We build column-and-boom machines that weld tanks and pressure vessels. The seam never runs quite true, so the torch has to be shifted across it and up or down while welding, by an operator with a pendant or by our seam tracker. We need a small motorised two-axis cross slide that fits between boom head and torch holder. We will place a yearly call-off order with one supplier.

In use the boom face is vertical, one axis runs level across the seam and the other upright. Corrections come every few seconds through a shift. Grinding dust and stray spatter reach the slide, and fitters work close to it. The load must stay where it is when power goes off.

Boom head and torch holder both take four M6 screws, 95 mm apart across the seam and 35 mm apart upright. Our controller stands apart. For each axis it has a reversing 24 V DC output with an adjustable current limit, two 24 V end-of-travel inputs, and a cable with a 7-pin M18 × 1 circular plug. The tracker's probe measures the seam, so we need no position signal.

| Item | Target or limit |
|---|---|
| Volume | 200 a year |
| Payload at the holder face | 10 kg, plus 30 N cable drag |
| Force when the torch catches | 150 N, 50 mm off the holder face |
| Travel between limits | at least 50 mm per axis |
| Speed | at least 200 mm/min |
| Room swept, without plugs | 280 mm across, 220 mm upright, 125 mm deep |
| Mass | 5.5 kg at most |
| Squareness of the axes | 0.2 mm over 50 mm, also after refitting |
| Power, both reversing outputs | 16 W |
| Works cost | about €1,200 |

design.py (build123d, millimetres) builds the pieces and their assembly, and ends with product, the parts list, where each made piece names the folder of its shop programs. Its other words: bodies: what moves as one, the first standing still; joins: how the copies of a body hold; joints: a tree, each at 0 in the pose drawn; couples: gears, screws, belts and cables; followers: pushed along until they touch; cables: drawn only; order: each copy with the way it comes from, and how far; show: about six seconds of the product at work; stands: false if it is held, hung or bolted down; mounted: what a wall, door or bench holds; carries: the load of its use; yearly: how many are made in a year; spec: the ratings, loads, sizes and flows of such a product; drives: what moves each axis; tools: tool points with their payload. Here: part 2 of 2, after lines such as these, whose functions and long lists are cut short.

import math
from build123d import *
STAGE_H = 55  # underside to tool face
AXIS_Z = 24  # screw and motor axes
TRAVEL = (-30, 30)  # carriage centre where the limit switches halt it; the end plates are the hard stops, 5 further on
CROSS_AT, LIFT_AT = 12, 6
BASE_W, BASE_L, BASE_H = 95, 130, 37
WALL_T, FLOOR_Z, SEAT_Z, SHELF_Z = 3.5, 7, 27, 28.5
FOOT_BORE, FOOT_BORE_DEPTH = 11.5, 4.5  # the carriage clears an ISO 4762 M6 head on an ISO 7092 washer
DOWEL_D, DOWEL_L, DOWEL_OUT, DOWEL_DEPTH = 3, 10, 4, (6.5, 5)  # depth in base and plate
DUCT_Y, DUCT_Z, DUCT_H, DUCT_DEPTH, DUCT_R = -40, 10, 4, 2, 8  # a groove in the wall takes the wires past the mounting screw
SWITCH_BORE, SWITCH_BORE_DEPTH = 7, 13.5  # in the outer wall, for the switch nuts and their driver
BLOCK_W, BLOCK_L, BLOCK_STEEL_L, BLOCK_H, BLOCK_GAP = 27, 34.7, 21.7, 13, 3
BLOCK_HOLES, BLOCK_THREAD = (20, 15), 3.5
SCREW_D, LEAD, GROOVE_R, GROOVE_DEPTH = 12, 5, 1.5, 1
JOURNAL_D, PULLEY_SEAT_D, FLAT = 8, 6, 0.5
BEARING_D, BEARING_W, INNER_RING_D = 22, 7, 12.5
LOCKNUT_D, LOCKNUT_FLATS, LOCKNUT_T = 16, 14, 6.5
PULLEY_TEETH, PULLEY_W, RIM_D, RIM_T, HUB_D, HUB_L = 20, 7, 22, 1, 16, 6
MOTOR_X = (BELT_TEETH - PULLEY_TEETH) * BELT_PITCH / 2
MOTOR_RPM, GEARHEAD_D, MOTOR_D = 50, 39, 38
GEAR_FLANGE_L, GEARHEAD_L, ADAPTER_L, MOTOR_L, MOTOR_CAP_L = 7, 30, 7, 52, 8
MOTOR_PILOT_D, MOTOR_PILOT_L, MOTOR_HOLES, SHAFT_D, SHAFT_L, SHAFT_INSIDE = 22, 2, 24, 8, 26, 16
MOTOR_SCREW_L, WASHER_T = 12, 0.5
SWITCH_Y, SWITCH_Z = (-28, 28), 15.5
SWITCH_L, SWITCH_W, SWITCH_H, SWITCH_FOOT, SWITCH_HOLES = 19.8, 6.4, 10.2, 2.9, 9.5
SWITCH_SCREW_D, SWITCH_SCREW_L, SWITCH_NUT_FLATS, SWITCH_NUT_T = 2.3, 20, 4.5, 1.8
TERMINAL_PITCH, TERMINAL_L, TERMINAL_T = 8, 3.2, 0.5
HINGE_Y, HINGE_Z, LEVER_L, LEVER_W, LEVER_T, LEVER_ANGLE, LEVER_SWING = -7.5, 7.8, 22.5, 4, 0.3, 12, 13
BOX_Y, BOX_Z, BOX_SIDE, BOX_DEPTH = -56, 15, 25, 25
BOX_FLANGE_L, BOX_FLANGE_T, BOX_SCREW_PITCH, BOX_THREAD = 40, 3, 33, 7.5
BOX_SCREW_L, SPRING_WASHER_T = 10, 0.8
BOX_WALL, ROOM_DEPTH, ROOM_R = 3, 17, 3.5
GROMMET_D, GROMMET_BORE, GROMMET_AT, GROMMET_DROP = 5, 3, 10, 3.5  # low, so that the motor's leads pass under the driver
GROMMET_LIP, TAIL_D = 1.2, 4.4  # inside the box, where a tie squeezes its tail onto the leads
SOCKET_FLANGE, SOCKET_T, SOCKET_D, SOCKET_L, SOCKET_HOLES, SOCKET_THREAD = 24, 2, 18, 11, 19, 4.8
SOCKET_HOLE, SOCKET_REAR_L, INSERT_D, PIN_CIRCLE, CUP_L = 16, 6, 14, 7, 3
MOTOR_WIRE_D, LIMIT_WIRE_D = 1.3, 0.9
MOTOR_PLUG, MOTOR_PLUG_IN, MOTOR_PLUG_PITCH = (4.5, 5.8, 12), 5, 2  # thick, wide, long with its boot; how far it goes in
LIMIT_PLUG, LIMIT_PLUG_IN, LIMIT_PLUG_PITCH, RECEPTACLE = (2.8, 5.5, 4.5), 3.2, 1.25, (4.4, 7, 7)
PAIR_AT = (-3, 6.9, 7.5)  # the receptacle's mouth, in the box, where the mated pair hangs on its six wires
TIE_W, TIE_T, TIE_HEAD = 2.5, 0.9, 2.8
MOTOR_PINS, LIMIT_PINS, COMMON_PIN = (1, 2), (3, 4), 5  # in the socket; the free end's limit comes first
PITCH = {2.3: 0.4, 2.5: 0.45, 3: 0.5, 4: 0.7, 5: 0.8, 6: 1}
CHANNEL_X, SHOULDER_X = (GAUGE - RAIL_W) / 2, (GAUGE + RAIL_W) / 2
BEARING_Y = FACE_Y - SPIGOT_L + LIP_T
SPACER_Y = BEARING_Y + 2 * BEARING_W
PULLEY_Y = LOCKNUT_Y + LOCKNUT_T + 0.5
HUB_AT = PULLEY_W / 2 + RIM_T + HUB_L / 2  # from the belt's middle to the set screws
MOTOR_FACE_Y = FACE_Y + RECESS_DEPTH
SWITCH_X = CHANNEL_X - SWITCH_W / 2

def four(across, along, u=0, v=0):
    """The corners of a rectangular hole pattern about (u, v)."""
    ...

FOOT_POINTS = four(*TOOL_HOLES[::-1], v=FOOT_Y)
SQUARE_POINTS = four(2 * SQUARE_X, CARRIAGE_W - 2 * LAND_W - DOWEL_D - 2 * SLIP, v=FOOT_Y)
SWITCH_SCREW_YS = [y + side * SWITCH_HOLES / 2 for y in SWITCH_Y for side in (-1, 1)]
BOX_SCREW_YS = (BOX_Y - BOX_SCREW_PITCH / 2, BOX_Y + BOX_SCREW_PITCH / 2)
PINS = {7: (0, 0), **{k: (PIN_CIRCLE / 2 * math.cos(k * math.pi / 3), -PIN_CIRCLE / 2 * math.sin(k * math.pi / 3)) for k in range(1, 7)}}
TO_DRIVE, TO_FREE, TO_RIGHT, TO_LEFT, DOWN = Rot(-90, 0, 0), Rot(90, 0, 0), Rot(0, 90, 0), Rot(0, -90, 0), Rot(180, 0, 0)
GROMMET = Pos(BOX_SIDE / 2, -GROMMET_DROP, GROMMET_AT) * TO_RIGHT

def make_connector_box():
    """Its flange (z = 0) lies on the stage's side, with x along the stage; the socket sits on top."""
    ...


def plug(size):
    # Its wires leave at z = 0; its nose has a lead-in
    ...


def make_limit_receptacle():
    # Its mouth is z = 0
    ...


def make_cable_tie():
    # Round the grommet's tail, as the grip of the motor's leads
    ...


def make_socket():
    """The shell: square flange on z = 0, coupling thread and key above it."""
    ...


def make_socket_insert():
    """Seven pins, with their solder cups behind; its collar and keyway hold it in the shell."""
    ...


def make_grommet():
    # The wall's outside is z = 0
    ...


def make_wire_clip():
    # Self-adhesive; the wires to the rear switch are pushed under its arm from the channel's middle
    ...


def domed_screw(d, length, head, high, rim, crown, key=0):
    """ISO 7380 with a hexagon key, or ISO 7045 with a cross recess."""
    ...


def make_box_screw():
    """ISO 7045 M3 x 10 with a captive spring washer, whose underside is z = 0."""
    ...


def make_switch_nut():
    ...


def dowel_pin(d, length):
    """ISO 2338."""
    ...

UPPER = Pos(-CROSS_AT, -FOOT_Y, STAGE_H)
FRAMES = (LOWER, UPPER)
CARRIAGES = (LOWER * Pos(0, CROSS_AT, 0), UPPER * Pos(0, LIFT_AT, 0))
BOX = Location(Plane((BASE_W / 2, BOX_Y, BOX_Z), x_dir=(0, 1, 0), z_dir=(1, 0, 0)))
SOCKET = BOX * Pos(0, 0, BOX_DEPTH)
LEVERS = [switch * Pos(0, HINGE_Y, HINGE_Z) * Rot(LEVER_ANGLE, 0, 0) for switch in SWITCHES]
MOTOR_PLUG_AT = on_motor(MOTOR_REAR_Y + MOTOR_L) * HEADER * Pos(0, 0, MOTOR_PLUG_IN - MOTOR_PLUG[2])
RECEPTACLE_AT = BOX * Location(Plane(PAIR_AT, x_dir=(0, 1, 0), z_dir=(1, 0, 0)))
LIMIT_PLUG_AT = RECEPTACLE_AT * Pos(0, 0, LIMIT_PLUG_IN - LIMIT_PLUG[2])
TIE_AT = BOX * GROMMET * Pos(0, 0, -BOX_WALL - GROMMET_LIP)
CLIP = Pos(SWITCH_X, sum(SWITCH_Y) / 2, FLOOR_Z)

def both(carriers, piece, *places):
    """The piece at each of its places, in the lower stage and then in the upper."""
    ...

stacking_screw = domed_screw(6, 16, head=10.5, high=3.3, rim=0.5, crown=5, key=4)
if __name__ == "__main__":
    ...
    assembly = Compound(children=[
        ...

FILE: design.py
        *both(FRAMES, make_switch_nut(), *[Pos(BASE_W / 2 - SWITCH_BORE_DEPTH, y, SWITCH_Z) * TO_RIGHT for y in SWITCH_SCREW_YS]),  # Switch nut
        *both(FRAMES, make_wire_clip(), CLIP),  # Wire clip
        *both(FRAMES, make_connector_box(), BOX),  # Connector box
        *both(FRAMES, make_box_screw(), *[BOX * Pos(y - BOX_Y, 0, BOX_FLANGE_T) for y in BOX_SCREW_YS]),  # Box screw
        *both(FRAMES, make_grommet(), BOX * GROMMET),  # Grommet
        *both(FRAMES, make_cable_tie(), TIE_AT),  # Cable tie
        *both(FRAMES, plug(MOTOR_PLUG), MOTOR_PLUG_AT),  # Motor plug
        *both(FRAMES, plug(LIMIT_PLUG), LIMIT_PLUG_AT),  # Limit plug
        *both(FRAMES, make_limit_receptacle(), RECEPTACLE_AT),  # Limit receptacle
        *both(FRAMES, make_socket(), SOCKET),  # Socket
        *both(FRAMES, make_socket_insert(), SOCKET),  # Socket insert
        *both(FRAMES, domed_screw(2.5, 6, 5, 2.1, 0.9, 2.9), *[SOCKET * Pos(x, y, SOCKET_T) for x, y in four(SOCKET_HOLES, SOCKET_HOLES)]),  # Socket screw
        *[UPPER * Pos(x, y, FLOOR_Z - FOOT_BORE_DEPTH) * stacking_screw for x, y in FOOT_POINTS],  # Stacking screw
        *[UPPER * Pos(x, y, DOWEL_DEPTH[0] - DOWEL_L) * dowel_pin(DOWEL_D, DOWEL_L) for x, y in SQUARE_POINTS],  # Squaring pin
    ])


# ======== The product

PER_STAGE = {"Dowel": 4, "End screw": 8, "Rail": 2, "Rail screw": 10, "Guide block": 2, "Block screw": 8, "Nut screw": 4,
             "Bearing outer ring": 2, "Bearing inner ring": 2, "Housing screw": 4, "Plate screw": 4, "Motor screw": 4,
             "Set screw": 5, "Cover screw": 7, "Limit switch": 2, "Switch lever": 2, "Switch screw": 4, "Switch nut": 4,
             "Box screw": 2, "Socket screw": 4}
AXES = ("cross", "lift")  # of the lower and the upper stage
FRAME_BODIES, CARRIAGE_BODIES = ("ground", "saddle"), ("saddle", "tool carriage")
LIMITS = ("free end limit", "drive end limit")
GEARMOTOR_CASE = ("Gearhead flange", "Gearhead", "Motor adapter", "Motor", "Motor cap")
ON_CARRIAGE = ("Carriage", "Guide block", "Block screw", "Ball nut", "Nut screw")


def copies(stage, *pieces):
    """The names of these pieces' copies in the lower (0) or the upper (1) stage."""
    return [f"{piece}-{stage * PER_STAGE.get(piece, 1) + k + 1}" for piece in pieces for k in range(PER_STAGE.get(piece, 1))]


def point(place, *at):
    return [round(v, 3) for v in (place * Pos(*at)).position]


def direction(place, *along):
    return [round(v, 3) for v in (place * Pos(*along)).position - place.position]


def thread(d, start, end, male=False, pitch=None):
    return {"male": male, "d": d, "pitch": pitch or PITCH[d], "from": list(start), "to": list(end)}


def hub_threads(bore):
    return [thread(3, (0, -HUB_D / 2, HUB_AT), (0, -bore / 2, HUB_AT)), thread(3, (HUB_D / 2, 0, HUB_AT), (bore / 2, 0, HUB_AT))]


def aluminium(folder):
    return {"folder": folder, "material": "aluminium 6061-T6", "finish": "anodised aluminium"}


def black(name):
    return {"bought": name, "finish": "blackened steel"}


GEARMOTOR = "DC gear motor 38 mm, planetary, 24 V 12 W, 50 rpm, 1.5 N m, shaft in ball bearings for 50 N radial at 10 mm, with 2-pin header"
BALL_SCREW = "rolled ball screw 12 x 5 with flanged nut, end and flange machined to order"
GUIDE = "linear guide MGN12C, rail 120"
BEARING = "angular contact ball bearing 708-2RS 8 x 22 x 7"
SWITCH = "lever microswitch 0.1 A 30 V DC, gold contacts, lever formed to order"
PLUG = "flanged circular socket M18 x 1, 7 pins, 5 A"

# A bought part of several materials is listed under its main one
PIECES = {
    "Base": aluminium("base"),
    "Drive end plate": aluminium("drive_end_plate"),
    "Free end plate": aluminium("free_end_plate"),
    "Carriage": aluminium("carriage"),
    "Motor plate": aluminium("motor_plate"),
    "Bearing housing": aluminium("bearing_housing"),
    "Bearing cap": aluminium("bearing_cap"),
    "Connector box": aluminium("connector_box"),
    "Spacer": {"folder": "spacer", "material": "free-cutting steel 11SMnPb30", "finish": "blackened steel"},
    "Belt cover": {"folder": "belt_cover", "material": "stainless steel 304", "finish": "brushed stainless steel"},
    "Dust lid": {"folder": "dust_lid", "material": "stainless steel 304", "finish": "brushed stainless steel"},
    "Rail": {"bought": GUIDE, "material": "bearing steel 100Cr6", "finish": "steel", "grams": 78},
    "Guide block": {"bought": GUIDE, "material": "bearing steel 100Cr6", "finish": "steel", "grams": 34,
                    "threads": [thread(3, (x, y, BLOCK_H), (x, y, BLOCK_H - BLOCK_THREAD)) for x, y in four(*BLOCK_HOLES)]},
    "Ball screw": {"bought": BALL_SCREW, "material": "bearing steel 100Cr6", "finish": "steel", "grams": 110,
                   "threads": [thread(JOURNAL_D, (0, 0, SPACER_Y + 1), (0, 0, PULLEY_Y), male=True, pitch=1)]},
    "Ball nut": {"bought": BALL_SCREW, "material": "case-hardening steel 16MnCr5", "finish": "blackened steel", "grams": 90},
    "Bearing outer ring": {"bought": BEARING, "material": "bearing steel 100Cr6", "finish": "steel", "grams": 8},
    "Bearing inner ring": {"bought": BEARING, "material": "bearing steel 100Cr6", "finish": "steel", "grams": 4},
    "Shim": {"bought": "shim ring DIN 988 16 x 22 x 0.3", "material": "spring steel", "finish": "steel", "grams": 0.4},
    "Locknut": {"bought": "bearing locknut M8 x 1", "material": "steel C45", "finish": "blackened steel", "grams": 6,
                "threads": [thread(JOURNAL_D, (0, 0, 0), (0, 0, LOCKNUT_T), pitch=1),
                            thread(3, (0, -LOCKNUT_D / 2, LOCKNUT_T / 2), (0, -JOURNAL_D / 2, LOCKNUT_T / 2))]},
    "Gearhead flange": {"bought": GEARMOTOR, "material": "aluminium 6061-T6", "finish": "aluminium", "grams": 28,
                        "threads": [thread(3, (x, y, 0), (x, y, -GEAR_FLANGE_L)) for x, y in four(MOTOR_HOLES, MOTOR_HOLES)]},
    "Gearhead": {"bought": GEARMOTOR, "material": "steel C45", "finish": "black paint", "grams": 140},
    "Motor adapter": {"bought": GEARMOTOR, "material": "aluminium 6061-T6", "finish": "aluminium", "grams": 18},
    "Motor": {"bought": GEARMOTOR, "material": "steel DC01", "finish": "black paint", "grams": 230},
    "Motor cap": {"bought": GEARMOTOR, "material": "aluminium 6061-T6", "finish": "aluminium", "grams": 19},
    "Motor shaft": {"bought": GEARMOTOR, "material": "steel C45", "finish": "steel", "grams": 16},
    "Screw pulley": {"bought": "timing pulley HTD 3M, 20 teeth, bore 6", "material": "aluminium 6061-T6", "finish": "aluminium",
                     "grams": 8, "threads": hub_threads(PULLEY_SEAT_D)},
    "Motor pulley": {"bought": "timing pulley HTD 3M, 20 teeth, bore 8", "material": "aluminium 6061-T6", "finish": "aluminium",
                     "grams": 7, "threads": hub_threads(SHAFT_D)},
    "Belt": {"bought": "timing belt HTD 207-3M-6", "material": "rubber CR", "finish": "black rubber", "grams": 3},
    "Limit switch": {"bought": SWITCH, "material": "PBT-GF30", "finish": "black plastic", "grams": 1.8},
    "Switch lever": {"bought": SWITCH, "material": "stainless spring steel 301", "finish": "stainless steel", "grams": 0.3},
    "Motor plug": {"bought": "keyed plug 2 mm, 2 pins, 2 A, with boot", "material": "PA6", "finish": "black plastic", "grams": 0.4},
    "Limit plug": {"bought": "keyed plug 1.25 mm, 3 pins, 1 A", "material": "PA6", "finish": "white plastic", "grams": 0.1},
    "Limit receptacle": {"bought": "in-line receptacle 1.25 mm, 3 pins, 1 A", "material": "PA6", "finish": "white plastic", "grams": 0.2},
    "Cable tie": {"bought": "cable tie 2.5 mm", "material": "PA6", "finish": "black plastic", "grams": 0.1},
    "Socket": {"bought": PLUG, "material": "zinc", "finish": "chrome", "grams": 16},
    "Socket insert": {"bought": PLUG, "material": "PBT-GF30", "finish": "black plastic", "grams": 3},
    "Grommet": {"bought": "cable grommet 3 x 5 x 3, with tail", "material": "rubber NBR", "finish": "black rubber", "grams": 0.2},
    "Wire clip": {"bought": "self-adhesive wire clip 6 x 12", "material": "PA6", "finish": "white plastic", "grams": 0.2},
    "Cover screw": {"bought": "thin head screw M3 x 6, cross recess", "material": "stainless steel 304", "finish": "stainless steel",
                    "grams": 0.5, "threads": [thread(3, (0, 0, 0), (0, 0, -6), male=True)]},
    "Dowel": {"bought": "ISO2338 3x10"},
    "Squaring pin": {"bought": "ISO2338 3x10"},
    "End screw": black("ISO4762 M5x16"),
    "Plate screw": black("ISO4762 M5x18"),
    "Rail screw": black("ISO4762 M3x8"),
    "Block screw": black("ISO4762 M3x8"),
    "Nut screw": black("ISO4762 M4x16"),
    "Housing screw": black("ISO4762 M3x20"),
    "Motor screw": {**black("socket cap screw M3 x 12 with captive washer"), "material": "bolt steel 23MnB4", "grams": 1.3,
                    "threads": [thread(3, (0, 0, 0), (0, 0, WASHER_T - MOTOR_SCREW_L), male=True)]},
    "Set screw": black("ISO4026 M3x4"),  # the locknut's has a brass tip, to spare the thread
    "Switch screw": {"bought": "pan head screw M2.3 x 20, cross recess", "material": "stainless steel 304", "finish": "stainless steel", "grams": 0.7,
                     "threads": [thread(SWITCH_SCREW_D, (0, 0, 0), (0, 0, -SWITCH_SCREW_L), male=True)]},
    "Switch nut": {"bought": "hexagon nut M2.3", "material": "stainless steel 304", "finish": "stainless steel", "grams": 0.2,
                   "threads": [thread(SWITCH_SCREW_D, (0, 0, 0), (0, 0, SWITCH_NUT_T))]},
    "Box screw": {"bought": "pan head screw M3 x 10 with captive spring washer", "material": "cold-heading steel C10C", "finish": "brass", "grams": 1,
                  "threads": [thread(3, (0, 0, 0), (0, 0, SPRING_WASHER_T - BOX_SCREW_L), male=True)]},
    "Socket screw": {"bought": "ISO7045 M2.5x6"},
    "Stacking screw": {"bought": "ISO7380 M6x16", "finish": "stainless steel"},
}


def bodies():
    moving = {}
    for stage, axis in enumerate(AXES):
        locks = copies(stage, "Set screw")
        moving[f"{axis} screw"] = copies(stage, "Ball screw", "Bearing inner ring", "Spacer", "Locknut", "Screw pulley") + locks[:3]
        moving[f"{axis} motor"] = copies(stage, "Motor shaft", "Motor pulley") + locks[3:]
        moving.update({f"{axis} {limit}": [lever] for limit, lever in zip(LIMITS, copies(stage, "Switch lever"))})
    taken = {name for names in moving.values() for name in names}
    frame = [piece for piece in PIECES if piece not in (*ON_CARRIAGE, "Stacking screw", "Squaring pin")]
    lower, upper = ([name for name in copies(stage, *frame) if name not in taken] for stage in (0, 1))
    return {"ground": lower, "saddle": copies(0, *ON_CARRIAGE) + upper + STACKING_SCREWS + SQUARING_PINS,
            "tool carriage": copies(1, *ON_CARRIAGE), **moving}


def joints(stage):
    axis, frame, on, at = AXES[stage], FRAMES[stage], FRAME_BODIES[stage], (CROSS_AT, LIFT_AT)[stage]
    along = direction(frame, 0, 1, 0)
    return [
        {"name": axis, "type": "slide", "on": on, "moves": CARRIAGE_BODIES[stage], "at": point(frame, 0, at, AXIS_Z), "axis": along,
         "range": [end - at for end in TRAVEL]},
        {"name": f"{axis} screw", "type": "hinge", "on": on, "moves": f"{axis} screw", "at": point(frame, 0, BEARING_Y + BEARING_W, AXIS_Z), "axis": along},
        {"name": f"{axis} motor", "type": "hinge", "on": on, "moves": f"{axis} motor", "at": point(frame, MOTOR_X, MOTOR_FACE_Y, AXIS_Z), "axis": along},
        *[{"name": f"{axis} {limit}", "type": "hinge", "on": on, "moves": f"{axis} {limit}", "at": point(frame * lever, 0, 0, 0),
           "axis": direction(frame * lever, -1, 0, 0), "range": [0, LEVER_SWING]} for limit, lever in zip(LIMITS, LEVERS)],
    ]


def couples(stage):
    axis = AXES[stage]
    return [{"follows": f"{axis} screw", "drive": axis, "ratio": -360 / LEAD, "between": copies(stage, "Ball screw", "Ball nut"), "unit": True},
            {"follows": f"{axis} motor", "drive": f"{axis} screw", "between": copies(stage, "Motor pulley", "Screw pulley"), "belt": copies(stage, "Belt")[0]}]


def joins(stage):
    base = copies(stage, "Base")[0]
    return [*[[dowel, base, "press"] for dowel in copies(stage, "Dowel") + SQUARING_PINS * stage],
            [*copies(stage, "Wire clip"), base, "glue"], [*copies(stage, "Grommet", "Connector box"), "snap"], [*copies(stage, "Cable tie", "Grommet"), "tie"],
            [*copies(stage, "Motor plug", "Motor"), "press"], [*copies(stage, "Limit plug", "Limit receptacle"), "press"]]


def wires(stage):
    """The socket's two motor leads and three-wire pigtail, and the harness that joins both switches to the limit plug."""
    frame, body = FRAMES[stage], FRAME_BODIES[stage]
    forward, backward, outward = (0, -1, 0), (0, 1, 0), (1, 0, 0)
    terminal_z, floor_z, lane = SWITCH_Z - SWITCH_FOOT - TERMINAL_L + 0.7, FLOOR_Z + 1.6, LIMIT_WIRE_D + 0.1
    common, closed = -1, 1  # terminals, counted from a switch's hinge toward its lever's tip

    def wire(d, colour, *way_points):
        return {"d": d, "finish": f"{colour} plastic", "through": [[body, point(frame, *at), direction(frame, *along)] for at, along in way_points]}

    def on(place, *way_points):
        return [(point(place, *at), direction(place, *along)) for at, along in way_points]

    def terminal(switch, which, side):
        return (SWITCH_X + side * (TERMINAL_T + LIMIT_WIRE_D) / 2, SWITCH_Y[switch] + (2 * switch - 1) * which * TERMINAL_PITCH, terminal_z), forward

    def through_clip(side):
        return [((SWITCH_X + side * lane, y, floor_z), forward) for y in (6, -6)]

    def along_wall(level, *ys):
        """Beside the terminals, under a switch."""
        return [((CHANNEL_X - lane, y, terminal_z + (level + 1) * lane), forward) for y in ys]

    def to_limit_plug(level):
        """In the wall's groove past the mounting screw, out into the box, and once round it, so that the box lifts off by 35."""
        x, z, up = CHANNEL_X + DUCT_DEPTH / 2, DUCT_Z + DUCT_H / 2 + level * lane, BOX_Z + (level - 1) * lane
        rim, deep, pin = BOX_SIDE / 2 - BOX_WALL - 1.5, 5 + level * lane, level * LIMIT_PLUG_PITCH
        return [((x, FOOT_POINTS[1][1], z), forward), ((CHANNEL_X - 1.5, BOX_Y + 2.5, up - 0.5), (0, -1, 0.2)),
                ((CHANNEL_X + 2, BOX_Y - 1, up), outward), ((BASE_W / 2, BOX_Y - 1, up), outward),
                *on(BOX, ((-1, 3 - rim, deep - 0.5), (0, -1, 0.2)), ((3.5 - rim, -rim, deep), (-1, 0, 0)), ((-rim, 3.5 - rim, deep + 0.5), (0, 1, 0.2)),
                    ((-rim, PAIR_AT[1] - 3.5, PAIR_AT[2] + pin - 0.5), (0, 1, 0.2))),
                *on(LIMIT_PLUG_AT, ((0, pin, 0), (0, 0, 1)))]

    def cup(pin, short=0):
        return on(SOCKET, ((*PINS[pin], -SOCKET_REAR_L - CUP_L - short), (0, 0, 1)))

    def pigtail(level, pin, inset=0):
        deep = PAIR_AT[2] + level * LIMIT_PLUG_PITCH
        return [*on(RECEPTACLE_AT, ((0, level * LIMIT_PLUG_PITCH, RECEPTACLE[2]), (0, 0, 1))),
                *on(BOX, ((7.5, PAIR_AT[1] - 3.5, deep + 0.5), (0, -1, 0.3)), ((4 + inset, inset, deep + 2), (-1, 0, 0.5))), *cup(pin)]

    def motor_lead(side, pin):
        aside = side * (MOTOR_WIRE_D + 0.1) / 2
        x, y, z = BASE_W / 2 + GROMMET_AT + aside, BOX_Y + BOX_SIDE / 2, BOX_Z - GROMMET_DROP
        return [*on(MOTOR_PLUG_AT, ((0, side * MOTOR_PLUG_PITCH / 2, 0), (0, 0, -1))), ((x - 3.5, y + 12, z - aside), forward),
                ((x, y + 1, z), forward), ((x, y - BOX_WALL - GROMMET_LIP - TIE_W, z), forward), *cup(pin, 1.2), *cup(pin)]

    front = (SWITCH_Y[0] + 1, SWITCH_Y[0] - SWITCH_L / 2)
    harness = [(terminal(0, closed, 1), *to_limit_plug(-1)),
               (terminal(0, common, 1), *along_wall(0, *front), *to_limit_plug(0)),
               (terminal(1, closed, 1), *along_wall(0, SWITCH_Y[1], SWITCH_Y[1] - TERMINAL_PITCH), *through_clip(1),
                *along_wall(1, SWITCH_Y[0] + TERMINAL_PITCH, front[1]), *to_limit_plug(1)),
               (terminal(1, common, -1), *through_clip(-1), terminal(0, common, -1))]
    pigtails = [pigtail(-1, LIMIT_PINS[0]), pigtail(0, COMMON_PIN, inset=0.5), pigtail(1, LIMIT_PINS[1])]
    return [*[wire(LIMIT_WIRE_D, "blue", *way) for way in (*harness, *pigtails)],
            wire(MOTOR_WIRE_D, "black", *motor_lead(1, MOTOR_PINS[0])), wire(MOTOR_WIRE_D, "black", *motor_lead(-1, MOTOR_PINS[1]))]


def steps(stage):
    """What goes onto a base: the slide itself, then its motor, belt, socket, cover and lid."""
    frame, name = FRAMES[stage], ("lower", "upper")[stage]
    top, drive, free, right, left = (0, 0, 1), (0, 1, 0), (0, -1, 0), (1, 0, 0), (-1, 0, 0)

    def of(*pieces):
        return copies(stage, *pieces)

    def put(names, side, travel):
        return {"put": names, "from": direction(frame, *side), "travel": travel}

    def by_way(names, *moves, **more):
        return {"put": names, "path": [direction(frame, *move) for move in moves], **more}

    def group(what, *inner):
        return {"group": f"{name} {what}", "steps": list(inner)}

    locks, dowels, end_screws, cover_screws = of("Set screw"), of("Dowel"), of("End screw"), of("Cover screw")
    switches = [group(limit, {"put": [of("Limit switch")[k], of("Switch lever")[k]]}, put(of("Switch screw")[2 * k:2 * k + 2], left, 25))
                for k, limit in enumerate(LIMITS)]
    return [
        put(dowels[:2], drive, 15), put(dowels[2:], free, 15),
        put(of("Wire clip"), top, 40),
        put(of("Rail"), top, 20), put(of("Rail screw"), top, 20), put(of("Guide block"), free, 100),
        # The harness is soldered to both switches on the bench; its plug is passed out through the wall.
        *switches, *[by_way([f"@{name} {limit}"], (-23, 0, 0), (0, 0, 40)) for limit in LIMITS], put(of("Switch nut"), right, 20),
        group("carriage", {"put": of("Carriage")}, put(of("Ball screw", "Ball nut"), drive, 110), put(of("Nut screw"), drive, 120)),
        # The carriage's ledge is pushed against the left block while the screws are tightened.
        put([f"@{name} carriage"], top, 45),
        put(of("Block screw"), top, 20),
        put(of("Drive end plate"), drive, 55), put(end_screws[:4], drive, 45),
        put(of("Free end plate"), free, 20), put(end_screws[4:], free, 25),
        put(of("Bearing housing"), drive, 50),
        *[put(list(bearing), drive, 50) for bearing in zip(of("Bearing outer ring"), of("Bearing inner ring"))],
        put(of("Motor plate"), drive, 45), put(of("Plate screw"), drive, 50),
        put(of("Shim"), drive, 35), put(of("Bearing cap"), drive, 35),
        put(of("Spacer"), drive, 35), put(of("Locknut"), drive, 30), put(locks[:1], top, 30),
        # The carriage is wound to the drive end, where its nut centres the floating housing; only then is this tightened.
        put(of("Housing screw"), drive, 50),
        by_way(of(*GEARMOTOR_CASE, "Motor shaft"), (0, -SHAFT_L - 4, 0), (70, 0, 0)),
        put(of("Motor screw"), drive, 45),
        # The belt is endless: it is looped round the two loose pulleys, which then slide on together
        group("belt drive", {"put": of("Screw pulley", "Motor pulley")}, {"put": of("Belt"), "in_place": "wound"}),
        put([f"@{name} belt drive"], drive, 30), put(locks[1::2], top, 30), put(locks[2:3], right, 20), put(locks[4:], right, 20),
        # The box is wired on the bench, its motor leads through the grommet. Both plugs are mated while it is still held off the wall.
        group("limit connector", {"put": of("Limit receptacle")}, put(of("Limit plug"), free, 10)),
        group("box", {"put": of("Connector box")}, put(of("Grommet"), drive, 10), put(of("Socket", "Socket insert"), right, 20),
              put(of("Socket screw"), right, 20), by_way(of("Cable tie"), (0, -TIE_W - 0.5, 0), (-20, 0, 0)), put([f"@{name} limit connector"], left, 20)),
        by_way(of("Motor plug"), (0, -16, 0), (0, 0, 45)), put([f"@{name} box"], right, 55), put(of("Box screw"), right, 60),
        put(of("Belt cover"), drive, 45), put(cover_screws[:2], top, 15), put(cover_screws[2:3], right, 15),
        put(of("Dust lid"), top, 20), put(cover_screws[3:], top, 15),
    ]


STACKING_SCREWS = [f"Stacking screw-{k + 1}" for k in range(len(FOOT_POINTS))]
SQUARING_PINS = [f"Squaring pin-{k + 1}" for k in range(len(SQUARE_POINTS))]
SPEED = MOTOR_RPM * LEAD / 60  # mm/s: 250 mm/min
VOLTS, IDLE_AMPS, RATED_AMPS, RATED_TORQUE = 24, 0.25, 0.9, 1.5  # the gearmotor; N m
EFFICIENCY = 0.85  # belt and screw together
PAYLOAD, LOAD, OVERHANG = 10, 150, 50  # kg rated; N at most, this far from the tool face
# The guides set each driver's current limit, which is taught as a step above that stage's own idle current. Two blocks bear 27 N m of pitch.
# A stalled torch is 136 from the cross screw and 81 from the lift screw: 150 N and 250 N put 20 N m on either pair.
LOAD_AMPS = (0.06, 0.1)  # cross, lift
THRUST = [round(2 * math.pi * EFFICIENCY * RATED_TORQUE * amps / (RATED_AMPS - IDLE_AMPS) / (LEAD / 1000), -1) for amps in LOAD_AMPS]
# The belt then pulls 25 N of its 60 at most, and is tensioned to 15 N a run. These 30 N, 21 from the gearhead's face,
# put 69 N on its front bearing, where the rated radial load puts 81.

product = {
    "name": "Two-axis ball screw cross slide for a welding torch",
    "yearly": 200,
    "pieces": PIECES,
    "bodies": bodies(),
    "joins": joins(0) + joins(1),
    "joints": joints(0) + joints(1),
    "couples": couples(0) + couples(1),
    "followers": [{"joint": f"{axis} {limit}", "between": [lever, copies(stage, "Guide block")[1]], "toward": -1}
                  for stage, axis in enumerate(AXES) for limit, lever in zip(LIMITS, copies(stage, "Switch lever"))],
    # In use the lift axis stands upright. The greatest load then takes 0.6 of its thrust, and at rest puts 0.1 N m on a gearhead that needs about 0.5 to turn back.
    # Rated and peak are alike, since the current limits lie under the motors' rating.
    "drives": [{"joint": axis, "by": copies(stage, "Motor", "Motor shaft"), "rated": THRUST[stage], "peak": THRUST[stage], "speed": round(SPEED, 1), "brake": False}
               for stage, axis in enumerate(AXES)],
    "tools": [{"on": "Carriage-2", "at": point(CARRIAGES[1], 0, 0, STAGE_H), "payload_kg": PAYLOAD}],
    # The tracker's controller stands apart and plugs into the two sockets. It holds the supply, the drivers and the stop button.
    # Motor rail: 24 V DC from the stage's reversing driver, limited to 0.31 A (cross) or 0.35 A (lift) and fused at 1 A; leads 0.35 mm2, plug 2 A.
    # Motor: pin 1, the keyed motor plug, the motor, pin 2. Plus on pin 1 runs toward the free end. The driver shorts it at rest; no brake, no encoder.
    # Signal rail: 24 V DC, 10 mA from each of two pulled-up inputs, pin 3 (free end) and pin 4 (drive end); 0 V on pin 5; wires 0.08 mm2.
    # Limits: pin 3 or 4, the keyed limit plug, that switch's closed contact, both commons, the plug, pin 5. They share no wire with the motor.
    # A tripped switch, a broken wire or a pulled plug lets its input rise; that blocks the driver in this direction, and the axis can be jogged back.
    # The stop button cuts both drivers and leaves the signal rail on. Pin 6 is spare; pin 7 and the shell take the cable's shield.
    # A bead of silicone keeps the wires in the wall's groove; it is left out
    "cables": wires(0) + wires(1),
    # The upper base is bolted on bare, for a straight driver. Every screw but the cover's, the lid's, the box's and the stacking screws gets medium thread locker.
    "order": [{"put": ["Base-1"]}, *steps(0),
              {"group": "upper base", "steps": [{"put": ["Base-2"]}, {"put": SQUARING_PINS, "from": [0, 0, -1], "travel": 15}]},
              {"put": ["@upper base"], "from": [0, 0, 1], "travel": 30}, {"put": STACKING_SCREWS, "from": [0, 0, 1], "travel": 55}, *steps(1)],
    "show": [{"move": {"cross": TRAVEL[0] - CROSS_AT}, "seconds": 1.5}, {"move": {"lift": TRAVEL[0] - LIFT_AT}, "seconds": 1.2},
             {"move": {"cross": TRAVEL[1] - CROSS_AT, "lift": TRAVEL[1] - LIFT_AT}, "seconds": 2.3}, {"move": {"cross": 0, "lift": 0}, "seconds": 1}],
    # In use the lower stage is bolted to a boom first, and then takes the upper, which covers its mounting holes; the pins square it again.
    # On a finished stage the lid comes off for this; the two right-hand screws slide in under the switch levers, and take a ball-ended key.
    "stands": False,
    "mounted": ["Base-1"],
    "carries": [{"on": ["Carriage-2"], "newtons": LOAD}, {"on": ["Carriage-2"], "newtons": LOAD, "way": [0, -1, 0]}],
    "spec": {"grams": 5000, "size": [203, 192, 110], "volts": VOLTS, "watts": round(VOLTS * sum(IDLE_AMPS + amps for amps in LOAD_AMPS)),
             "loads": [{"on": "Carriage-2", "newtons": LOAD, "way": [0, -1, 0], "at": point(CARRIAGES[1], 0, 0, STAGE_H + OVERHANG)}]},
}
